We sell string sets and lessons for the short-neck baglama, a fretted long-neck lute with a rounded wooden back, played seated.
Our students need an instrument of our own to buy with their first course, so we ask for a design.

1. **Strings.** It takes our sets: seven plain-ended steel strings of 0.18 to 0.45 mm in courses of 3, 2 and 2, with an open length of 700 mm. They pull about 230 N together in the usual tuning and 300 N in the heaviest set.
2. **Notes.** 19 frets: every semitone up to 1,400 cents, plus 150, 350, 650, 850 and 1,150 cents. Players must be able to shift each fret's pitch slightly by hand.
3. **String height.** 2 to 3 mm above the highest fret, strung to pitch.
4. **Neck.** At most 36 mm wide and 38 mm deep where the hand plays. The outer strings stay at least 3 mm inside its edges.
5. **Tuning.** By hand, without tools. A string holds its pitch through a lesson, and the player can replace it.
6. **Sound.** Clear to 30 people in a classroom without amplification. No buzzing after seasons in heated rooms at 40 to 60 % humidity.
7. **Bag.** It fits our padded bag, which is 1,120 mm long, 265 mm wide and 330 mm deep inside.
8. **Mass.** At most 1.2 kg, as many students are children.
9. **Knocks.** It survives a 50 N push on the far end of the head.
10. **Storage.** It hangs from a wall hook by its upper end.
11. **Volume and cost.** 300 a year, at a factory cost of no more than 400 euros each. Tooling must pay back at that volume.

---

**What the strings and the bag ask for**

The heaviest set pulls 300 N. I rate the body for 350 N, or 50 N a string. This pull never stops, so joints should close under it. The other severe load is the 50 N push on the head. It acts about 600 mm from the neck joint, which makes 30 N m there.

**One curve for the whole bowl**

A bowl carved from solid needs a blank of 409 x 236 x 260 mm. That is 25.1 litres of mahogany, nearly all of it cut to waste. I build the bowl from bent staves instead.

The rim's half outline is a chain of arcs with radii of 180, 85, 250 and 650 mm and a straight run to the neck. Swung 25 degrees about a line near the neck, it makes the sides. Turned half round its own centre line, it makes the back. Every stave thus has the same curve, and one bending form serves them all. The tightest bend strains a 3 mm leaf by 1.5/83.5 = 1.8 %.

A stave stays flat across its inside, while its outside is faired round, so it thins toward its seams. Fifteen staves of 12 degrees in the back lose 118 x (1 - cos 6°) = 0.65 mm and keep 2.35 mm. Ten staves would keep only 1.55 mm. Four staves a side, of 6.25 degrees each, also keep 2.35 mm at the tail.

Such thin seams could open and buzz, so a 7 mm linen strip backs each of the 22 long seams.

**A soundboard with no hole and no braces**

The soundboard is spruce, 4.5 mm thick, and rises 3 mm from a flat margin to a flat crown under the bridge. A sound hole in it would cut into the plate that radiates, so the 50 mm hole goes through the tail of the bowl. A spruce block backs it, and a pierced maple rosette covers it. The rosette leaves about 390 mm² open for an estimated 11.6 litres of air.

The black binding takes 2 mm of the rim, which leaves at most 1 mm of stave under the board. Beech linings add 4 mm of glue width.

**Strings tied at the tail, not on the board**

A glued bridge that anchors the strings would put all 350 N on the soundboard. I tie them to a rosewood tailpiece hooked over the rim. The maple bridge then only bends them by 4.6 degrees, and the board carries 350 x sin 4.6° = 28 N; I take 29 N.

The bridge needs no glue. The strings push it toward the nut with 350 x (cos 0.8° - cos 3.8°) = 0.7 N, and friction at 0.3 resists about 8 N. The player can slide it to true the octave.

**A neck aimed at the foot of the bridge**

The neck leans back by 0.58 degrees, so that its face points at the foot of the bridge. The notch floors lie 11.2 mm above the rim plane at the bridge and 1.1 mm at the nut, so 6.71 mm at the last fret. The fret's top is at 4.85 mm. With the string's radius added, the gap is 2.0 to 2.1 mm before the neck bows. A neck in line with the rim would give about 3.7 mm.

A plain butt joint would see nearly 8 MPa of tension on end-grain glue in a knock, even if the neck were a full rectangle. I use a tapered dovetail wedge instead, 50 mm long and 19 mm deep, in a beech block. It narrows toward the tail, so the strings drive it tighter. Its weakest section is 19 mm deep, 16.8 mm wide at the floor and 11.4 mm at the front. There the knock gives 30,000 N mm / 790 mm³ = 38 MPa from front or back and 30,000 N mm / 550 mm³ = 55 MPa from the side, against about 80 MPa for mahogany.

The neck tapers from 31 to 27.9 mm in width. A rosewood facing makes it flush with the soundboard.

**Seven pegs in two rows**

Geared machines weigh about 30 g each and a rosewood peg about 4 g. Seven machines would add some 180 g and take the instrument past 1.2 kg. Tapered friction pegs need no tools, and pushing them in takes up wear. A 50 N string on a radius of 3.75 mm turns a peg back with 0.19 N m. I estimate that the 1:30 taper holds 0.35 N m.

At a pitch of 37 mm, 20 mm grips leave 17 mm for fingers. Seven in one row would lengthen the instrument to about 1,118 mm, with nothing to spare in the bag. Four in front and three at the side keep it near 1,010 mm.

The head tilts back 12 degrees to hold the strings down on the nut. In one piece with the neck, it would need a blank some 40 mm deeper, with the grain running out across the head. It is therefore a separate piece, held by a V joint that the strings also tighten.

**Frets that slide**

Fixed metal frets cannot be shifted. Each fret is three turns of 0.5 mm nylon line tied round the neck, and it tightens as it slides toward the thicker end. The notches in nut and bridge fall away from the speaking length, so the strings sound from two clear edges 700 mm apart.

**Making 300 a year**

No moulds or dies pay at this volume.

- Staves are bent hot on the one form, then bevelled and faired in carriers.
- Linings and bindings are steam-bent strips of constant section.
- Blocks, neck, head, soundboard and facing are routed, so inside corners carry cutter radii.
- Pegs are turned to one taper, then flattened and cross-drilled.
- Nut, bridge and tailpiece are routed from strip, and the rosette is laser-cut.
- Strings, fret line and hanging cord are bought.

Clear lacquer stays off glue faces and peg holes.

**Order of assembly**

1. Set both blocks on a building form. Glue on the centre stave, then the others on alternate sides.
2. Glue in the linen strips and linings.
3. Drive the head into the neck, and the neck into its block, both lengthwise.
4. Glue on soundboard and facing, which cover both joints, then bindings, tailpiece and nut.
5. Fit the rosette and its rings, then the pegs, and tie the frets.
6. Slip the bridge under the slack strings and tune.

**Check against the brief**

1. Strings: met for courses and length, 700.1 mm along the slope. Long-term hold at 300 N is to be tested.
2. Notes: met; 19 frets, all movable, with the octave at 350 mm. The last has under 1.5 mm of room toward the bowl.
3. String height: not shown yet. It is 2.0 to 2.1 mm unloaded, and I estimate another 0.5 mm as the neck bows, which makes 2.5 to 2.6 mm under load, to be measured on a first instrument. The bridge is 4.5 mm high for this reason: one of 5.5 mm would add 1 x 388/700 = 0.55 mm at the last fret and could pass 3 mm. The strings press a little less on the soundboard than over the taller bridge, which may cost some loudness. Left out are creep, the board's sinking under the bridge and scatter in the neck's angle, of which 0.1 degrees alone shifts the gap by nearly 0.3 mm. These must be worked out before release, and the bridge's height may have to be fitted to each instrument.
4. Neck: met; 32 mm wide and under 34 mm deep over frets and knots, with the outer strings 3.3 mm inside the edges.
5. Tuning: met for tools and string changes. Peg hold is to be tested.
6. Sound and seasons: to be tested.
7. Bag: met; about 1,010 mm long, 236 mm wide and 293 mm deep over the front pegs.
8. Mass: estimated at 1.06 kg, to be weighed.
9. Knock: up to 55 MPa at the neck wedge by sum, with the string pull left out; to be tested.
10. Storage: met, with a cord through the tip of the head.
11. Volume and cost: not costed, so not shown. The single bending form, thin leaves, routed parts and bought frets are meant to serve both. The factory cost against 400 euros, the payback of the tooling, and whether one form keeps up with 23 x 300 = 6,900 staves a year are still to be worked out.

I accept some weak spots. The bowl is 1.10 times as deep as it is wide, which makes it bulky on the lap. The staves thin to 2.35 mm at the seams. The neck angle cannot be adjusted once glued. The bridge is loose whenever all strings are slack.

design.py (build123d, millimetres) builds the pieces and their assembly, and ends with product, the parts list, where each made piece names the folder of its shop programs. Its other words: bodies: what moves as one, the first standing still; joins: how the copies of a body hold; joints: a tree, each at 0 in the pose drawn; holds_by: the pair that keeps a setting, or hand, or load; lifted: off the floor for this move; cables: drawn only; order: each copy with the way it comes from, and how far; show: about six seconds of the product at work; comes_out: pulls right out; in_place: wound, tied or threaded where it sits; yearly: how many are made in a year; spec: the ratings, loads, sizes and flows of such a product.

FILE: design.py
"""The instrument's own axes: origin at the tail of the rim, y along the strings, z from the rim into the bowl."""
from functools import cache
from math import asin, atan2, cos, degrees, hypot, radians, sin, tan

from build123d import *
from build123d.topology import SkipClean


# Bowl: the rim's outline swings about a pivot to give the sides, then about its own centre line to give the back
BOWL_L, PIVOT_Y = 400, 435
FORM = [(180, 20), (85, 65), (250, 18)]  # radius and angle of each arc of the bending form, from the tail
FORM += [(650, 13)]  # the run into the neck
SIDE_ANGLE = 25
SIDE_ROWS, FAN_STAVES = 4, 15
WALL = 3  # the leaf that a stave is bent from
GLUE = 0.1  # play of a glued fit
NECK_BLOCK_L, TAIL_BLOCK_W, TAIL_BLOCK_DEPTH = 55, 68, 27
LINING_T, LINING_H = 4, 6
STRIP_W, STRIP_T = 7, 0.5  # linen over the seams
CREASE = 0.4  # linings and side strips lie this much nearer the tail, in the creases between the staves
INNER_FROM, INNER_TO = 7.2, 331  # where linings and seam strips end along the bowl

# Soundboard: two boards, jointed and glued into one plate; its arch is then carved, not sprung over the rim
BOARD_T, BINDING_T = 4.5, 2
ARCH, ARCH_INSET, ARCH_END_R = 3, 17, 25  # it rises from a flat margin to a flat crown under the bridge
ARCH_ROWS = [(1, 0), (0.65, 0.7), (0.3, 1)]  # shares of its outline and of its rise

# Rosette; depths are from the crown of the tail
EDGING_D, RING_D, RING_BORE = 58, 55, 47.5
ROSETTE_D = 46.5
ROSETTE_T, LEDGE_BORE, LEDGE_DEPTH, RECESS_DEPTH, SOUND_HOLE_D = 2, 43, 3.5, 7, 50
# A wreath of six palmettes
PETALS, DROP_TIP_R, SCROLL_W = 6, 0.25, 1.8
DROPS = [(20, 2.4, -2.4, 0), (12, 1.6, 1.4, 0), (17.5, 2, -1.8, 30), (20.5, 1.6, 1.4, 30)]  # radius, width, tail, angle
SCROLL_AT, SCROLL_HEADING = (2.8, 19), -18
SCROLL = [(8, 9), (3.5, 95), (3, 55), (1.2, 90), (4, 12)]  # radius and angle of each arc

# Neck and head; the section is that at the bowl, and shrinks toward the tip
NUT_Y, STRING_L = 800, 700
NECK_W, NECK_DEPTH, NECK_R, EDGE_R = 31, 27.5, 13.5, 1
NUT_SCALE, TIP_SCALE = 0.9, 0.8
HEAD_L = 190
HEAD_TILT = 12
LOOP_Y, LOOP_Z, LOOP_HOLE_D = 186, 17, 2
DOVE_W, DOVE_H, DOVE_L, DOVE_ANGLE, DOVE_R = 18, 19, 50, 8, 5  # the neck's wedge, at its floor
VEE_W, VEE_L, VEE_ANGLE, VEE_R = 20, 55, 5, 5.5  # the head's V joint, which has play at its tip only
NUT_T, NUT_RISE, NUT_FALL = 4, 1.5, 6  # top and notches fall toward the head, in degrees
FRET_W, FRET_T, KNOT_R = 1.5, 0.5, 1  # three turns of line as one band, and their knot as a bead
FRET_CENTS = [100, 150, 200, 300, 350, 400, 500, 600, 650, 700, 800, 850, 900, 1000, 1100, 1150]
FRET_CENTS += [1200, 1300, 1400]

# Pegs; heights are from where the shank enters the head
PEG_D, PEG_TAPER, PEG_IN, PEG_OUT = 7, 1 / 30, 25, 41
PEG_PUSH = 0.35  # the player pushes a peg this far past first touch; the taper takes up wear and scatter
BEAD_D, COLLAR_D, COLLAR_Z, COLLAR_W, COLLAR_R = 9, 10, 18.5, 2, 0.5  # a smaller bead lies under the collar
GRIP_D, GRIP_Z, GRIP_T, GRIP_BASE_R, GRIP_END_R = 20, 22.5, 9, 3, 8.5
STRING_HOLE_D, STRING_HOLE_Z = 1.2, 14
FIRST_PEG_Y, PEG_PITCH, SIDE_PEG_Z = 35, 37, 16
PEG_TURNS = [0, 0, 0, 0, 90, 45, 0]  # how each grip stands: four in front, three at the side

# Strings, bridge and tailpiece
STRING_X = [-16, -13, -10, 0, 3, 13, 16]
STRING_D = [0.18, 0.18, 0.4, 0.28, 0.28, 0.2, 0.45]
STRING_PULL = 350  # newtons that the body is rated for; these strings pull about 230 in D, G, A
STRING_PEG = [4, 3, 2, 1, 7, 6, 5]
WOUND = (2, 6)  # the two octave strings
WINDINGS, COIL_Z = 6, 2  # turns on each peg, and where they begin
BRIDGE_SPREAD, NUT_SPREAD = 0.82, 0.65  # the strings close up from the tailpiece toward the nut
NOTCH = 0.8  # depth of the 60 degree vee notches in nut and bridge
BRIDGE_L, BRIDGE_T, BRIDGE_H, BRIDGE_FOOT, BRIDGE_BEVEL = 50, 5, 4.5, 2.5, 30
BRIDGE_FALL = 3  # its notches fall toward the tail, in degrees, so that the strings bear on their front edge
TAILPIECE_L, TAILPIECE_OUT, TAILPIECE_H, TAILPIECE_R = 52, 7.5, 9, 3
TONGUE_L, CORNER_R = 9, 2  # the tailpiece's tongue is let into the board
TIE_HOLE_Y = [-2, -3.5]

ROW_ANGLE, FAN_ANGLE, TAIL_R = SIDE_ANGLE / SIDE_ROWS, 180 / FAN_STAVES, FORM[0][0]
RIM_END = PIVOT_Y - (PIVOT_Y - BOWL_L) / cos(radians(SIDE_ANGLE))
NECK_END, BRIDGE_Y = NUT_Y + NUT_T + GLUE, NUT_Y - STRING_L
NECK_SET = degrees(atan2(ARCH, RIM_END - BRIDGE_Y))  # the neck leans back, so that its face aims at the foot of the bridge
INSIDE = WALL + GLUE  # blocks, linings and seam strips lie a glue line inside the staves
APEX_Y = (PIVOT_Y - INSIDE) * sin(radians(SIDE_ANGLE / 2))  # from the sound hole to the point of the fan
PEG_WEDGE = PEG_PUSH * PEG_TAPER
TIE_HOLES = [(x, TIE_HOLE_Y[k % 2]) for k, x in enumerate(STRING_X, 1)]
PIVOT = Axis((0, PIVOT_Y, 0), (-1, 0, 0))


def swung(angle):
    """The rim's plane, swung up about the pivot."""
    return Pos(0, PIVOT_Y) * Rot(-angle, 0, 0) * Pos(0, -PIVOT_Y)


ROWS = [swung(row * ROW_ANGLE) for row in range(SIDE_ROWS + 1)]
LEAVES = [swung((row + 0.5) * ROW_ANGLE) for row in range(SIDE_ROWS)]  # the middles of the side staves
SEATS = [row for k, row in enumerate(ROWS) if k != SIDE_ROWS // 2]  # their seams that lie away from the rosette
FAN = ROWS[-1]
FAN_AXIS = Axis(FAN.position, -Plane(FAN).y_dir)
NECK_JOINT = Pos(0, RIM_END) * Rot(-SIDE_ANGLE, 0, 0)
NECK = Pos(0, RIM_END) * Rot(NECK_SET, 0, 0) * Pos(0, -RIM_END)
# In the neck's axes: its shoulder, the root of its wedge's floor, and the head
SHOULDER_ANGLE = SIDE_ANGLE + NECK_SET
SHOULDER = NECK.inverse() * NECK_JOINT
DOVE_ROOT = Pos(0, RIM_END + DOVE_H * tan(radians(SHOULDER_ANGLE)), DOVE_H)
DOVE_TAPER = tan(radians(DOVE_ANGLE)) * tan(radians(SHOULDER_ANGLE))  # a side; the flanks then stand square to the shoulder
HEAD_JOINT = Pos(0, NECK_END)
HEAD = Pos(0, NECK_END, -BOARD_T) * Rot(HEAD_TILT, 0, 0)
ROSETTE = swung(SIDE_ANGLE / 2) * Rot(90, 0, 0)


def across(y, place=Location()):
    """The plane across the instrument at y; it faces the tail."""
    return Plane(place * Pos(0, y) * Rot(90, 0, 0))


def rim_line(inset=0, end=BOWL_L):
    """The right half of the rim's outline, from tail to neck."""
    with BuildLine() as line:
        at, way = Vector(0, inset), Vector(1, 0)
        for radius, angle in FORM:
            arc = JernArc(at, way, radius - inset, angle)
            at, way = arc @ 1, arc % 1
        Line(at, at + way * ((end - at.Y) / way.Y))
    return line.wire()


def plan(inset, hollow=None, end=BOWL_L):
    """Half of what lies inside the rim; with hollow, only the band between two insets."""
    with BuildSketch() as sketch:
        with BuildLine():
            add(line := rim_line(inset, end))
            Polyline(line @ 1, (0, end), line @ 0)
        make_face()
        if hollow:
            add(plan(hollow), mode=Mode.SUBTRACT)
    return sketch.sketch


def whole_plan(inset, end=BOWL_L):
    with BuildSketch() as sketch:
        add(plan(inset, end=end))
        mirror(about=Plane.YZ)
    return sketch.sketch


def within_leaf(middle, inset=WALL):
    """The room inside a stave, which stays flat across, as it was bent."""
    with BuildPart() as room:
        with BuildSketch(middle):
            add(whole_plan(inset, BOWL_L + 2))
        extrude(amount=BOWL_L, both=True)
    return room.part


def inner_band(thickness):
    """A band inside the wall that stops short of both blocks."""
    with BuildSketch() as sketch:
        add(plan(INSIDE, INSIDE + thickness))
        line = rim_line(INSIDE)
        for y, keep in ((INNER_FROM, Keep.TOP), (INNER_TO, Keep.BOTTOM)):
            at = line.closest_points(Edge.make_line((0, y), (BOWL_L, y)))[0]
            split(bisect_by=Plane(at, z_dir=line.tangent_at(at)), keep=keep)
    return sketch.sketch


def bowl_form(outline):
    """The solid that an outline on the rim sweeps out."""
    with BuildPart() as form:
        with BuildSketch():
            add(outline)
        revolve(axis=PIVOT, revolution_arc=SIDE_ANGLE)
        with BuildSketch(FAN):
            add(outline)
            split(bisect_by=Plane.YZ)
        revolve(axis=FAN_AXIS, revolution_arc=180)
    return form.part


def tail_plan(inset):
    """The tail end of the rim's outline."""
    with BuildSketch() as sketch:
        with Locations((0, TAIL_R)):
            Circle(TAIL_R - inset)
        Rectangle(TAIL_R / 2, TAIL_R / 2, mode=Mode.INTERSECT)
    return sketch.sketch


def tail_form(inset):
    """The tail of the bowl, in the rosette's axes."""
    return ROSETTE.inverse() * bowl_form(tail_plan(inset))


@cache
def arch():
    """The dome of the soundboard, on the rim's plane."""
    with BuildSketch() as outline:
        add(whole_plan(ARCH_INSET, INNER_TO))
        fillet(outline.vertices().group_by(Axis.Y)[-1], ARCH_END_R)
    with BuildPart() as dome:
        for size, rise in ARCH_ROWS:
            with BuildSketch(Plane.XY.offset(-rise * ARCH)):
                add(scale(outline.sketch, size, about=(0, BRIDGE_Y, 0), mode=Mode.PRIVATE))
        loft()
    return dome.part


def dovetail():
    """The neck's wedge and its socket; it narrows toward tail and face, and so drives tight and down on its floor."""
    corners = [(1, DOVE_R), (-1, DOVE_R), (-1, -DOVE_L - DOVE_R), (1, -DOVE_L - DOVE_R)]
    with BuildPart() as wedge:
        with BuildSketch(DOVE_ROOT) as floor:
            Polygon(*[(side * (DOVE_W / 2 + y * DOVE_TAPER), y) for side, y in corners], align=None)
            fillet(floor.vertices().group_by(Axis.Y)[0], DOVE_R)
        extrude(amount=-DOVE_H - 1, taper=DOVE_ANGLE)
    return wedge.part


def vee_plan(length):
    """The head's V points to -y from a shoulder at y = 0."""
    root, tip = VEE_W / 2, VEE_W / 2 - length * tan(radians(VEE_ANGLE))
    with BuildSketch() as sketch:
        Polygon((0, 1), (0, -length), (tip, -length), (root, 0), (NECK_W, 0), (NECK_W, 1), align=None)
        fillet(sketch.vertices().filter_by_position(Axis.X, 1, root + 1), VEE_R)
        mirror(about=Plane.YZ)
    return sketch.sketch


def vee(length):
    """The V through the whole depth of the neck."""
    with BuildPart() as prism:
        with BuildSketch(HEAD_JOINT):
            add(vee_plan(length))
        extrude(amount=NECK_DEPTH, dir=(0, 0, 1))
    return prism.part


def neck_scale(y):
    return 1 + (NUT_SCALE - 1) * (y - RIM_END) / (NECK_END - RIM_END)


def head_scale(y):
    return NUT_SCALE + (TIP_SCALE - NUT_SCALE) * y / HEAD_L


def neck_section(size):
    """Round back, leaning flanks, and the facing below the origin."""
    half, radius, centre = size * NECK_W / 2, size * NECK_R, size * (NECK_DEPTH - NECK_R)
    lean = degrees(atan2(half, centre) - asin(radius / hypot(half, centre)))
    with BuildSketch() as sketch:
        with BuildLine():
            back = CenterArc((0, centre), radius, lean, 180 - 2 * lean)
            Polyline(back @ 1, (-half, 0), (-half, -BOARD_T), (half, -BOARD_T), (half, 0), back @ 0)
        make_face()
        fillet(sketch.vertices().group_by(Axis.Y)[0], EDGE_R)
    return sketch.sketch


@cache
def neck_form():
    """Neck and facing as one taper, before the joints are cut."""
    with BuildPart() as form:
        for y in (RIM_END, NECK_END):
            with BuildSketch(across(y)):
                add(neck_section(neck_scale(y)))
        loft(ruled=True)
    return form.part


def peg_radius(z):
    return (PEG_D + z * PEG_TAPER) / 2


# Where each peg enters the head, in the head's axes
FRONT_PEGS = [Pos(0, FIRST_PEG_Y + k * PEG_PITCH) * Rot(0, 180, 0) for k in range(4)]
SIDE_PEGS = [Pos(NECK_R * head_scale(y), y, SIDE_PEG_Z) * Rot(0, 90, 0)
             for y in (FIRST_PEG_Y + (k + 0.5) * PEG_PITCH for k in range(3))]


def make_fan_stave():
    """Faired round outside, and left flat across inside."""
    with BuildPart() as stave:
        with BuildSketch():
            add(plan(0, 2 * WALL))
        revolve(axis=Axis((0, 0, 0), (0, -1, 0)), revolution_arc=FAN_ANGLE)
        add(within_leaf(Rot(0, -FAN_ANGLE / 2, 0)), mode=Mode.SUBTRACT)
    return stave.part


def make_side_stave(row, side):
    """Row 1 is at the rim; side is 1 on the right and -1 on the left. The seam away from the rosette lies on z = 0."""
    own = SEATS[row - 1].inverse()
    with BuildPart() as stave:
        with BuildSketch(own * ROWS[row - 1]):
            add(plan(0, 2 * WALL))
        revolve(axis=PIVOT, revolution_arc=ROW_ANGLE)
        add(within_leaf(own * LEAVES[row - 1]), mode=Mode.SUBTRACT)
        split(bisect_by=across(0, own * NECK_JOINT))
        with Locations(own * ROSETTE):
            Hole(EDGING_D / 2 + GLUE, RECESS_DEPTH)
        if side < 0:
            mirror(about=Plane.YZ, mode=Mode.REPLACE)
    return stave.part


def make_seam_strip():
    with BuildPart() as strip:
        with BuildSketch():
            add(inner_band(STRIP_T))
        extrude(amount=STRIP_W / 2, both=True)
    return strip.part


def make_lining():
    with BuildPart() as lining:
        with BuildSketch():
            add(inner_band(LINING_T))
        extrude(amount=LINING_H / 2, both=True)
    return lining.part


def make_neck_block():
    with BuildPart() as block:
        add(NECK_JOINT.inverse() * bowl_form(whole_plan(INSIDE)))
        split(bisect_by=across(0))
        split(bisect_by=across(-NECK_BLOCK_L), keep=Keep.BOTTOM)
        add(SHOULDER.inverse() * dovetail(), mode=Mode.SUBTRACT)
    return block.part


def tail_block_plan():
    """Its round end backs the points of the fan staves."""
    with BuildSketch() as sketch:
        with Locations((0, APEX_Y)):
            Circle(TAIL_BLOCK_W / 2)
            Rectangle(TAIL_BLOCK_W, 3 * APEX_Y, align=(Align.CENTER, Align.MAX))
    return sketch.sketch


def make_tail_block():
    own = ROSETTE.inverse()
    with BuildPart() as block, SkipClean():
        with BuildSketch():
            add(tail_block_plan())
        extrude(amount=-TAIL_BLOCK_DEPTH)
        CounterBoreHole(SOUND_HOLE_D / 2, EDGING_D / 2 + GLUE, RECESS_DEPTH)
        split(bisect_by=Plane(own))
        under_fan = split(block.part & tail_form(INSIDE), Plane(own * FAN), mode=Mode.PRIVATE)
        split(bisect_by=Plane(own * FAN), keep=Keep.BOTTOM)
        for middle in [*LEAVES, FAN]:  # a facet for each row of staves
            add(within_leaf(own * middle, INSIDE), mode=Mode.INTERSECT)
        add(under_fan)
    return block.part


def make_soundboard():
    with BuildPart() as board:
        with BuildSketch():
            add(whole_plan(BINDING_T, RIM_END))
            RectangleRounded(TAILPIECE_L + 2 * GLUE, 2 * TONGUE_L, CORNER_R, mode=Mode.SUBTRACT)
        extrude(amount=-BOARD_T)
        add(Pos(0, 0, -BOARD_T) * arch())
        add(arch(), mode=Mode.SUBTRACT)
    return board.part


def make_binding():
    with BuildPart() as binding:
        with BuildSketch():
            add(plan(0, BINDING_T))
            split(bisect_by=across(RIM_END))
            Rectangle(TAILPIECE_L + 2 * GLUE, 2 * TONGUE_L, mode=Mode.SUBTRACT)
        extrude(amount=BOARD_T / 2, both=True)
    return binding.part


def make_rosette_edging():
    with BuildPart() as edging, SkipClean():
        Cylinder(EDGING_D / 2, 2 * RECESS_DEPTH)
        Hole(RING_D / 2)
        add(tail_form(0), mode=Mode.INTERSECT)
    return edging.part


def make_rosette_ring():
    with BuildPart() as ring, SkipClean():
        Cylinder(RING_D / 2 - GLUE, 2 * RECESS_DEPTH)
        CounterBoreHole(LEDGE_BORE / 2, RING_BORE / 2, LEDGE_DEPTH)
        add(tail_form(0), mode=Mode.INTERSECT)
    return ring.part


def drop(width, tail):
    """A drop whose point lies at tail along x."""
    x = width**2 / 4 / tail
    y = (width**2 / 4 - x**2) ** 0.5
    with BuildSketch() as sketch:
        with BuildLine():
            point = Polyline((x, -y), (tail, 0), (x, y))
            TangentArc(point @ 1, point @ 0, tangent=point % 1)
        make_face()
        fillet(sketch.vertices().sort_by_distance((tail, 0))[0], DROP_TIP_R)
    return sketch.sketch


def scrolls():
    """The two scrolls of a palmette that points along y."""
    with BuildSketch() as sketch:
        with BuildLine() as line:
            at, way = Vector(SCROLL_AT), Vector(1, 0).rotate(Axis.Z, SCROLL_HEADING)
            for radius, angle in SCROLL:
                arc = JernArc(at, way, radius, -angle)
                at, way = arc @ 1, arc % 1
        SlotArc(line.wire(), SCROLL_W)
        mirror(about=Plane.YZ)
    return sketch.sketch


def make_rosette():
    piercings = [(drop(width, tail), radius, angle) for radius, width, tail, angle in DROPS] + [(scrolls(), 0, 0)]
    with BuildPart() as rosette:
        with BuildSketch():
            Circle(ROSETTE_D / 2)
            for piercing, radius, angle in piercings:
                with PolarLocations(radius, PETALS, angle):
                    add(piercing, mode=Mode.SUBTRACT)
        extrude(amount=ROSETTE_T)
    return rosette.part


def make_neck():
    with BuildPart() as neck:
        add(neck_form())
        split(bisect_by=across(0, SHOULDER), keep=Keep.BOTTOM)
        add(dovetail())
        split(bisect_by=across(-DOVE_L, DOVE_ROOT), keep=Keep.BOTTOM)  # it stops short of the socket's round end
        split(bisect_by=Plane.XY)
        split(bisect_by=Plane(NECK.inverse()))  # the wedge's face is flush with the rim
        add(vee(VEE_L), mode=Mode.SUBTRACT)
    return neck.part


def make_neck_facing():
    with BuildPart() as facing:
        add(neck_form())
        split(bisect_by=Plane.XY, keep=Keep.BOTTOM)
        split(bisect_by=across(NUT_Y))
    return facing.part


def head_sections():
    """Plane and section at the head's root and tip; its face lies on z = 0."""
    ends = [(across(0, Rot(-HEAD_TILT, 0, 0)), NUT_SCALE), (across(HEAD_L), TIP_SCALE)]
    return [(plane, Pos(0, BOARD_T) * neck_section(size)) for plane, size in ends]


def make_peg_head():
    with BuildPart() as head:
        for plane, outline in head_sections():
            with BuildSketch(plane):
                add(outline)
        loft(ruled=True)
        with BuildSketch(plane):  # the tip's section, turned round its middle
            add(outline)
            split(bisect_by=Plane.YZ)
        revolve(axis=Axis(plane.origin, plane.y_dir), revolution_arc=180)
        add(HEAD.inverse() * (neck_form() & vee(VEE_L - GLUE)))
        reach = NECK_DEPTH + BOARD_T
        with Locations(*FRONT_PEGS, *SIDE_PEGS):  # 1:30 peg taper
            Cone(peg_radius(-reach), peg_radius(reach), 2 * reach, mode=Mode.SUBTRACT)
        with Locations(Pos(0, LOOP_Y, LOOP_Z) * Rot(0, 90, 0)):
            Hole(LOOP_HOLE_D / 2)
    return head.part


def grip_line():
    """Shoulder, side and dome of a peg's grip: radius along x, height along y."""
    base, end = Vector(GRIP_D / 2 - GRIP_BASE_R, GRIP_Z + GRIP_BASE_R), Vector(0, PEG_OUT - GRIP_END_R)
    lean = degrees(atan2(base.X, end.Y - base.Y) - asin((GRIP_END_R - GRIP_BASE_R) / (end - base).length))
    with BuildLine():
        shoulder = CenterArc(base, GRIP_BASE_R, -90, 90 + lean)
        dome = CenterArc(end, GRIP_END_R, lean, 90 - lean)
        side = Line(shoulder @ 1, dome @ 0)
    return shoulder, side, dome


def make_peg():
    shoulder, side, dome = grip_line()
    shank = [(peg_radius(z) + PEG_WEDGE / 2, z) for z in (-PEG_IN, GRIP_Z)]
    with BuildPart() as peg:
        with BuildSketch(Plane.XZ):
            with BuildLine():
                add([shoulder, side, dome])
                Polyline(dome @ 1, (0, -PEG_IN), *shank, shoulder @ 0)
            make_face()
            with Locations((0, COLLAR_Z)):
                RectangleRounded(COLLAR_D, COLLAR_W, COLLAR_R)
                RectangleRounded(BEAD_D, 1.5 * COLLAR_W, COLLAR_R, align=(Align.CENTER, Align.MAX))
            split(bisect_by=Plane.YZ)
        revolve(axis=Axis.Z)
        with BuildSketch(Plane.XY.offset(GRIP_Z)), GridLocations(GRIP_T + GRIP_D, 0, 2, 1):
            Rectangle(GRIP_D, GRIP_D)
        extrude(amount=PEG_OUT, mode=Mode.SUBTRACT)
        with Locations(Pos(0, 0, STRING_HOLE_Z) * Rot(0, 90, 0)):
            Hole(STRING_HOLE_D / 2)
    return peg.part


NUT_L, NUT_H = NECK_W * NUT_SCALE, BOARD_T + NUT_RISE
NUT_DROP = NUT_T * tan(radians(NUT_FALL))
NUT_X, BRIDGE_X = ([x * spread for x in STRING_X] for spread in (NUT_SPREAD, BRIDGE_SPREAD))


def bridge_half(height):
    """Half the bridge's thickness at a height on its bevel."""
    return BRIDGE_T / 2 - (height - BRIDGE_FOOT) * tan(radians(BRIDGE_BEVEL))


# The strings sound from the front edge of the nut's notches to the front edge of the bridge's
BRIDGE_EDGE, BRIDGE_SLOPE = bridge_half(BRIDGE_H - NOTCH), tan(radians(BRIDGE_FALL))
GROOVE_L = 2 * BRIDGE_EDGE / (1 - BRIDGE_SLOPE * tan(radians(BRIDGE_BEVEL)))
BRIDGE = Pos(0, BRIDGE_Y - BRIDGE_EDGE, -BOARD_T - ARCH)


def saddle(corners, length, notches, crest):
    """A strip, crest down, with a vee notch for each string along the crest's y."""
    with BuildPart() as strip:
        with BuildSketch(Plane.YZ):
            Polygon(*[(y, -z) for y, z in corners], align=None)
        extrude(amount=length / 2, both=True)
        with BuildSketch(across(0, crest)), Locations([(x, 0) for x in notches]):
            RegularPolygon(NOTCH, 3, rotation=90)
        extrude(amount=length, both=True, mode=Mode.SUBTRACT)
    return strip.part


def make_nut():
    corners = [(0, 0), (0, NUT_H), (NUT_T, NUT_H - NUT_DROP), (NUT_T, 0)]
    return saddle(corners, NUT_L, NUT_X, Pos(0, 0, -NUT_H) * Rot(NUT_FALL, 0, 0))

def make_bridge():
    right = [(BRIDGE_T / 2, 0), (BRIDGE_T / 2, BRIDGE_FOOT), (bridge_half(BRIDGE_H), BRIDGE_H)]
    crest = Pos(0, BRIDGE_EDGE, NOTCH - BRIDGE_H) * Rot(-BRIDGE_FALL, 0, 0) * Pos(0, 0, -NOTCH)
    return saddle([(-y, z) for y, z in right] + right[::-1], BRIDGE_L, BRIDGE_X, crest)

def make_tailpiece():
    with BuildPart() as tailpiece:
        with BuildSketch(), Locations((0, (TONGUE_L - TAILPIECE_OUT) / 2)):
            Rectangle(TAILPIECE_L, TONGUE_L + TAILPIECE_OUT)
        extrude(amount=TAILPIECE_H / 2, both=True)
        fillet(tailpiece.edges().filter_by(Axis.X).group_by(Axis.Y)[0], TAILPIECE_R)
        with BuildSketch(), Locations((0, (TONGUE_L - TAILPIECE_OUT) / 2)):
            RectangleRounded(TAILPIECE_L, TONGUE_L + TAILPIECE_OUT, CORNER_R)
        extrude(amount=TAILPIECE_H, both=True, mode=Mode.INTERSECT)
        with BuildSketch():  # rebate that hooks over the rim
            add(tail_plan(0))
        extrude(amount=TAILPIECE_H, mode=Mode.SUBTRACT)
        with Locations(TIE_HOLES):
            Hole(STRING_HOLE_D / 2)
    return tailpiece.part


def fret_y(number):
    return BRIDGE_Y + STRING_L * 2 ** (-FRET_CENTS[number - 1] / 1200)


def make_fret(number):
    size = neck_scale(fret_y(number))
    inside = neck_section(size)
    with BuildPart() as fret:
        with BuildSketch(across(0)):
            add(inside)
            offset(amount=FRET_T, kind=Kind.INTERSECTION)
        extrude(amount=FRET_W / 2, both=True)
        with Locations((0, -FRET_W / 3, size * NECK_DEPTH + FRET_T / 2)):
            Sphere(KNOT_R)
        with BuildSketch(across(0)):
            add(inside)
        extrude(amount=2 * FRET_W, both=True, mode=Mode.SUBTRACT)
    return fret.part


def lying():
    crest = (BRIDGE * Pos(0, -bridge_half(BRIDGE_H), -BRIDGE_H)).position
    dome = (NECK * HEAD * FRONT_PEGS[0] * Pos(0, 0, PEG_OUT - GRIP_END_R)).position - crest
    return Pos(0, crest.Y) * Rot(degrees(asin(GRIP_END_R / dome.length) - atan2(dome.Z, dome.Y)), 0, 0) * Pos(-crest)


POSE = lying()
ON_NECK, ON_HEAD = POSE * NECK, POSE * NECK * HEAD
PEGS = [ON_HEAD * seat for seat in FRONT_PEGS + SIDE_PEGS]


def point(place, x, y, z):
    return (place * Pos(x, y, z)).position


def string_route(k):
    """String k: tied in a loop through the tailpiece, over bridge and nut, and wound on its peg."""
    r, (x, hole), number = STRING_D[k] / 2, TIE_HOLES[k], STRING_PEG[k]
    seat, high = PEGS[number - 1], TAILPIECE_H / 2 - TAILPIECE_R
    # the loop closes on the string itself, without the twist that fastens it
    tie = [Plane(POSE * Pos(x, hole, z) * Rot(90, 0, 0)) for z in (-TAILPIECE_H / 2 - 3 * r, TAILPIECE_H / 2 - 0.5)]
    tie += [Plane(POSE * Pos(x, TAILPIECE_R - TAILPIECE_OUT, z) * Rot(angle, 0, 0) * Pos(0, 0, -TAILPIECE_R - r))
            for z, angle in ((high, 180), (high, 270), (-high, 270), (-high, 357))]
    heights = [COIL_Z + (STRING_HOLE_Z - COIL_Z) * n / (4 * WINDINGS) for n in range(4 * WINDINGS + 1)]
    step = 90 + PEG_TURNS[number - 1] / (4 * WINDINGS)
    coil = [Plane(seat * Rot(0, 0, step * n) * Pos(peg_radius(z) + PEG_WEDGE + r, 0, z)) for n, z in enumerate(heights)]
    corners = [tie[-1].origin,
               *[point(POSE * BRIDGE, BRIDGE_X[k], BRIDGE_EDGE - y, NOTCH - BRIDGE_H - 2 * r + y * BRIDGE_SLOPE) for y in (GROOVE_L, 0)],
               *[point(ON_NECK, NUT_X[k], NUT_Y + y, NOTCH - NUT_H - 2 * r + z) for y, z in ((0, 0), (NUT_T, NUT_DROP))]]
    if number > len(FRONT_PEGS):  # the shortest way over the edge of the head to a side peg
        to_edge = NUT_L / 2 - NUT_X[k]
        y = (FRONT_PEGS + SIDE_PEGS)[number - 1].position.Y * to_edge / (to_edge + SIDE_PEG_Z - PEG_D / 2)
        corners.append(point(ON_HEAD, NECK_W / 2 * head_scale(y), y, 0))
    route = [["body", p.origin, p.y_dir] for p in tie]
    for a, b in zip(corners, corners[1:] + [coil[0].origin]):
        way = (b - a).normalized()
        route += [["body", a + way, way], ["body", b - way, way]]
    route += [["body", p.origin, p.y_dir] for p in coil]
    return route + [[f"peg {number}", point(seat, 0, 0, STRING_HOLE_Z), -coil[-1].x_dir]]


def loop_route():
    """The hanging cord: x and y from its hole, and its heading there."""
    # a closed loop without its knot
    spots = [(-11, 0, 0), (11, 0, 0), (30, 19, 90), (14, 35, 180), (-18, 7, 270), (-11, 0, 0)]
    planes = [Plane(ON_HEAD * Pos(x, LOOP_Y + y, LOOP_Z) * Rot(0, 0, heading)) for x, y, heading in spots]
    return [["body", p.origin, p.x_dir] for p in planes]


def tied_fret(number):
    return ON_NECK * Pos(0, fret_y(number)) * make_fret(number)


SIDES = [Rot(0, 0, 0), Rot(0, 180, 0)]
FAN_SEAMS = [FAN * Rot(0, -k * FAN_ANGLE, 0) for k in range(FAN_STAVES + 1)]
ROW_SEAMS = [row * Pos(0, -CREASE) for row in ROWS[1:-1]]
SEAMS = ROW_SEAMS + FAN_SEAMS + [row * SIDES[1] for row in reversed(ROW_SEAMS)]

if __name__ == "__main__":
    fan_stave, seam_strip, lining = make_fan_stave(), make_seam_strip(), make_lining()
    binding, peg = make_binding(), make_peg()
    assembly = Compound(children=[
        *[POSE * seam * fan_stave for seam in FAN_SEAMS[:-1]],  # Fan stave
        POSE * SEATS[0] * make_side_stave(1, 1),  # Right stave 1-1
        POSE * SEATS[1] * make_side_stave(2, 1),  # Right stave 2-1
        POSE * SEATS[2] * make_side_stave(3, 1),  # Right stave 3-1
        POSE * SEATS[3] * make_side_stave(4, 1),  # Right stave 4-1
        POSE * SEATS[0] * make_side_stave(1, -1),  # Left stave 1-1
        POSE * SEATS[1] * make_side_stave(2, -1),  # Left stave 2-1
        POSE * SEATS[2] * make_side_stave(3, -1),  # Left stave 3-1
        POSE * SEATS[3] * make_side_stave(4, -1),  # Left stave 4-1
        *[POSE * seam * seam_strip for seam in SEAMS],  # Seam strip
        *[POSE * Pos(0, -CREASE, LINING_H / 2) * side * lining for side in SIDES],  # Lining
        POSE * NECK_JOINT * make_neck_block(),  # Neck block-1
        POSE * ROSETTE * make_tail_block(),  # Tail block-1
        POSE * make_soundboard(),  # Soundboard-1
        *[POSE * Pos(0, 0, -BOARD_T / 2) * side * binding for side in SIDES],  # Binding
        POSE * ROSETTE * make_rosette_edging(),  # Rosette edging-1
        POSE * ROSETTE * make_rosette_ring(),  # Rosette ring-1
        POSE * ROSETTE * Pos(0, 0, -LEDGE_DEPTH) * make_rosette(),  # Rosette-1
        ON_NECK * make_neck(),  # Neck-1
        ON_NECK * make_neck_facing(),  # Neck facing-1
        ON_HEAD * make_peg_head(),  # Peg head-1
        *[seat * Rot(0, 0, turn) * peg for seat, turn in zip(PEGS, PEG_TURNS)],  # Peg
        ON_NECK * Pos(0, NUT_Y) * make_nut(),  # Nut-1
        POSE * BRIDGE * make_bridge(),  # Bridge-1
        POSE * make_tailpiece(),  # Tailpiece-1
        tied_fret(1),  # Fret 1-1
        tied_fret(2),  # Fret 2-1
        tied_fret(3),  # Fret 3-1
        tied_fret(4),  # Fret 4-1
        tied_fret(5),  # Fret 5-1
        tied_fret(6),  # Fret 6-1
        tied_fret(7),  # Fret 7-1
        tied_fret(8),  # Fret 8-1
        tied_fret(9),  # Fret 9-1
        tied_fret(10),  # Fret 10-1
        tied_fret(11),  # Fret 11-1
        tied_fret(12),  # Fret 12-1
        tied_fret(13),  # Fret 13-1
        tied_fret(14),  # Fret 14-1
        tied_fret(15),  # Fret 15-1
        tied_fret(16),  # Fret 16-1
        tied_fret(17),  # Fret 17-1
        tied_fret(18),  # Fret 18-1
        tied_fret(19),  # Fret 19-1
    ])

# The staves in order round the bowl, and from the centre stave outward on alternate sides
STAVES = ([f"Right stave {row + 1}-1" for row in range(SIDE_ROWS)] + [f"Fan stave-{k + 1}" for k in range(FAN_STAVES)]
          + [f"Left stave {row}-1" for row in range(SIDE_ROWS, 0, -1)])
OUTWARD = [(1, 0, 0)] * SIDE_ROWS + [Plane(seam * Rot(0, -FAN_ANGLE / 2, 0)).x_dir for seam in FAN_SEAMS[:-1]] + [(-1, 0, 0)] * SIDE_ROWS
LAYING = sorted(range(len(STAVES)), key=lambda k: abs(k - len(STAVES) // 2))
FRETS = [f"Fret {k + 1}" for k in range(len(FRET_CENTS))]
ALONG, FACE, TAIL = Plane(ON_NECK).y_dir, -Plane(POSE).z_dir, Plane(POSE * ROSETTE).z_dir


def made(name, material, finish=None):
    return {name: {"folder": name.lower().replace(" ", "_"), "material": material, "finish": finish or material}}


def glued(copy, *others):
    return [[copy, other, "glue"] for other in others]


def put(copy, way, travel):
    return {"put": [copy], "from": way, "travel": travel}


product = {
    "name": "Short-neck baglama",
    "yearly": 300,
    "pieces": {
        **made("Fan stave", "mahogany"),
        **{name: piece for side in ("Right", "Left") for row in range(SIDE_ROWS)
           for name, piece in made(f"{side} stave {row + 1}", "mahogany").items()},
        **made("Seam strip", "fabric", "#d8ccb0 fabric"),  # linen
        **made("Lining", "beech"),
        **made("Neck block", "beech"),
        **made("Tail block", "spruce"),
        **made("Soundboard", "spruce"),
        **made("Binding", "maple", "black paint"),
        **made("Rosette edging", "maple", "black paint"),
        **made("Rosette ring", "maple"),
        **made("Rosette", "maple"),
        **made("Neck", "mahogany"),
        **made("Neck facing", "rosewood"),
        **made("Peg head", "mahogany"),
        **made("Peg", "rosewood"),
        **made("Nut", "maple"),
        **made("Bridge", "maple"),
        **made("Tailpiece", "rosewood", "black paint"),
        # the frets are of monofilament line
        **{name: {"bought": "nylon fret cord 0.5 mm, three turns", "material": "PA6", "finish": "black plastic"} for name in FRETS},
    },
    "bodies": {"body": [], **{f"peg {k}": [f"Peg-{k}"] for k in range(1, len(PEGS) + 1)}},
    "joins": [
        *glued("Neck block-1", *STAVES, "Neck-1"),
        *glued("Tail block-1", *STAVES, "Rosette edging-1", "Rosette ring-1"),
        *[[a, b, "glue"] for a, b in zip(STAVES, STAVES[1:])],
        *[[STAVES[k], STAVES[-1 - k], "glue"] for k in range(SIDE_ROWS)],
        *[join for k in range(len(SEAMS)) for join in glued(f"Seam strip-{k + 1}", *STAVES[k:k + 2])],
        *[join for k, stave in ((1, STAVES[0]), (2, STAVES[-1])) for join in (
            glued(stave, f"Lining-{k}", f"Binding-{k}", "Tailpiece-1") + glued("Soundboard-1", stave, f"Lining-{k}", f"Binding-{k}"))],
        *glued("Soundboard-1", "Neck block-1", "Tail block-1", "Tailpiece-1"),
        *glued("Tailpiece-1", "Tail block-1"),
        *glued("Rosette ring-1", "Rosette edging-1", "Rosette-1"),
        *glued("Rosette edging-1", *STAVES[1:3], *STAVES[-3:-1]),
        *glued("Neck-1", "Peg head-1", "Neck facing-1", "Nut-1", "Soundboard-1"),
        *glued("Neck facing-1", "Nut-1", "Soundboard-1"),
        *glued("Peg head-1", "Neck facing-1", "Nut-1"),
        # a fret is tied round neck and facing, and can be pushed along by hand to true its note
        *[[f"{name}-1", "Neck-1", "tie"] for name in FRETS],
        # the bridge has no join: the strings press it on with 18 N, and it is slid by hand to true the octave
    ],
    # A peg turns all round and is held by its wedged taper; it comes out only once its string is off
    "joints": [{"name": f"tune {k}", "type": "turn-slide", "on": "body", "moves": f"peg {k}",
                "at": seat.position, "axis": Plane(seat).z_dir, "range": [0, PEG_IN + 5], "comes_out": True,
                "lifted": k <= len(FRONT_PEGS), "holds_by": [f"Peg-{k}", "Peg head-1"]} for k, seat in enumerate(PEGS, 1)],
    "cables": [
        *[{"d": d, "finish": "bronze" if k in WOUND else "steel", "through": string_route(k)} for k, d in enumerate(STRING_D)],
        {"d": 0.8, "finish": "grey plastic", "through": loop_route()},
    ],
    "order": [
        {"put": ["Neck block-1", "Tail block-1"]},  # a building form holds them until the staves are on
        *[put(STAVES[k], OUTWARD[k], 150) for k in LAYING],
        *[{"put": [f"Seam strip-{k}"], "path": [Plane(seam).x_dir * -10, FACE * 300]} for k, seam in enumerate(SEAMS, 1)],
        put("Lining-1", FACE, 30),
        put("Lining-2", FACE, 30),
        {"group": "neck", "steps": [{"put": ["Neck-1"]}, put("Peg head-1", ALONG, 80)]},
        put("@neck", ALONG, 80),
        *[put(copy, FACE, 30) for copy in ("Soundboard-1", "Neck facing-1", "Binding-1", "Binding-2", "Tailpiece-1", "Nut-1")],
        *[put(copy, TAIL, 30) for copy in ("Rosette edging-1", "Rosette ring-1", "Rosette-1")],
        *[put(f"Peg-{k}", Plane(seat).z_dir, 40) for k, seat in enumerate(PEGS, 1)],
        {"put": [f"{name}-1" for name in FRETS], "in_place": "tied"},
        put("Bridge-1", FACE, 30),  # it is slipped under the slack strings, which are then tuned
    ],
    "show": [
        {"move": {f"tune {k}.turn": angle for k in course}, "seconds": 1}
        for course in (STRING_PEG[5:], STRING_PEG[3:5], STRING_PEG[:3]) for angle in (-180, 0)
    ],
    "spec": {"size": [None, 1000, None], "grams": 900, "loads": [
        {"on": "Tailpiece-1", "newtons": STRING_PULL, "way": ALONG},
        {"on": "Peg head-1", "newtons": STRING_PULL, "way": -ALONG, "at": point(ON_HEAD, 0, 0, 0)},
        {"on": "Peg-5", "newtons": STRING_PULL / len(PEGS), "way": -ALONG, "at": point(PEGS[4], 0, 0, COIL_Z)},
        {"on": "Bridge-1", "newtons": 29, "way": -FACE},
    ]},
}
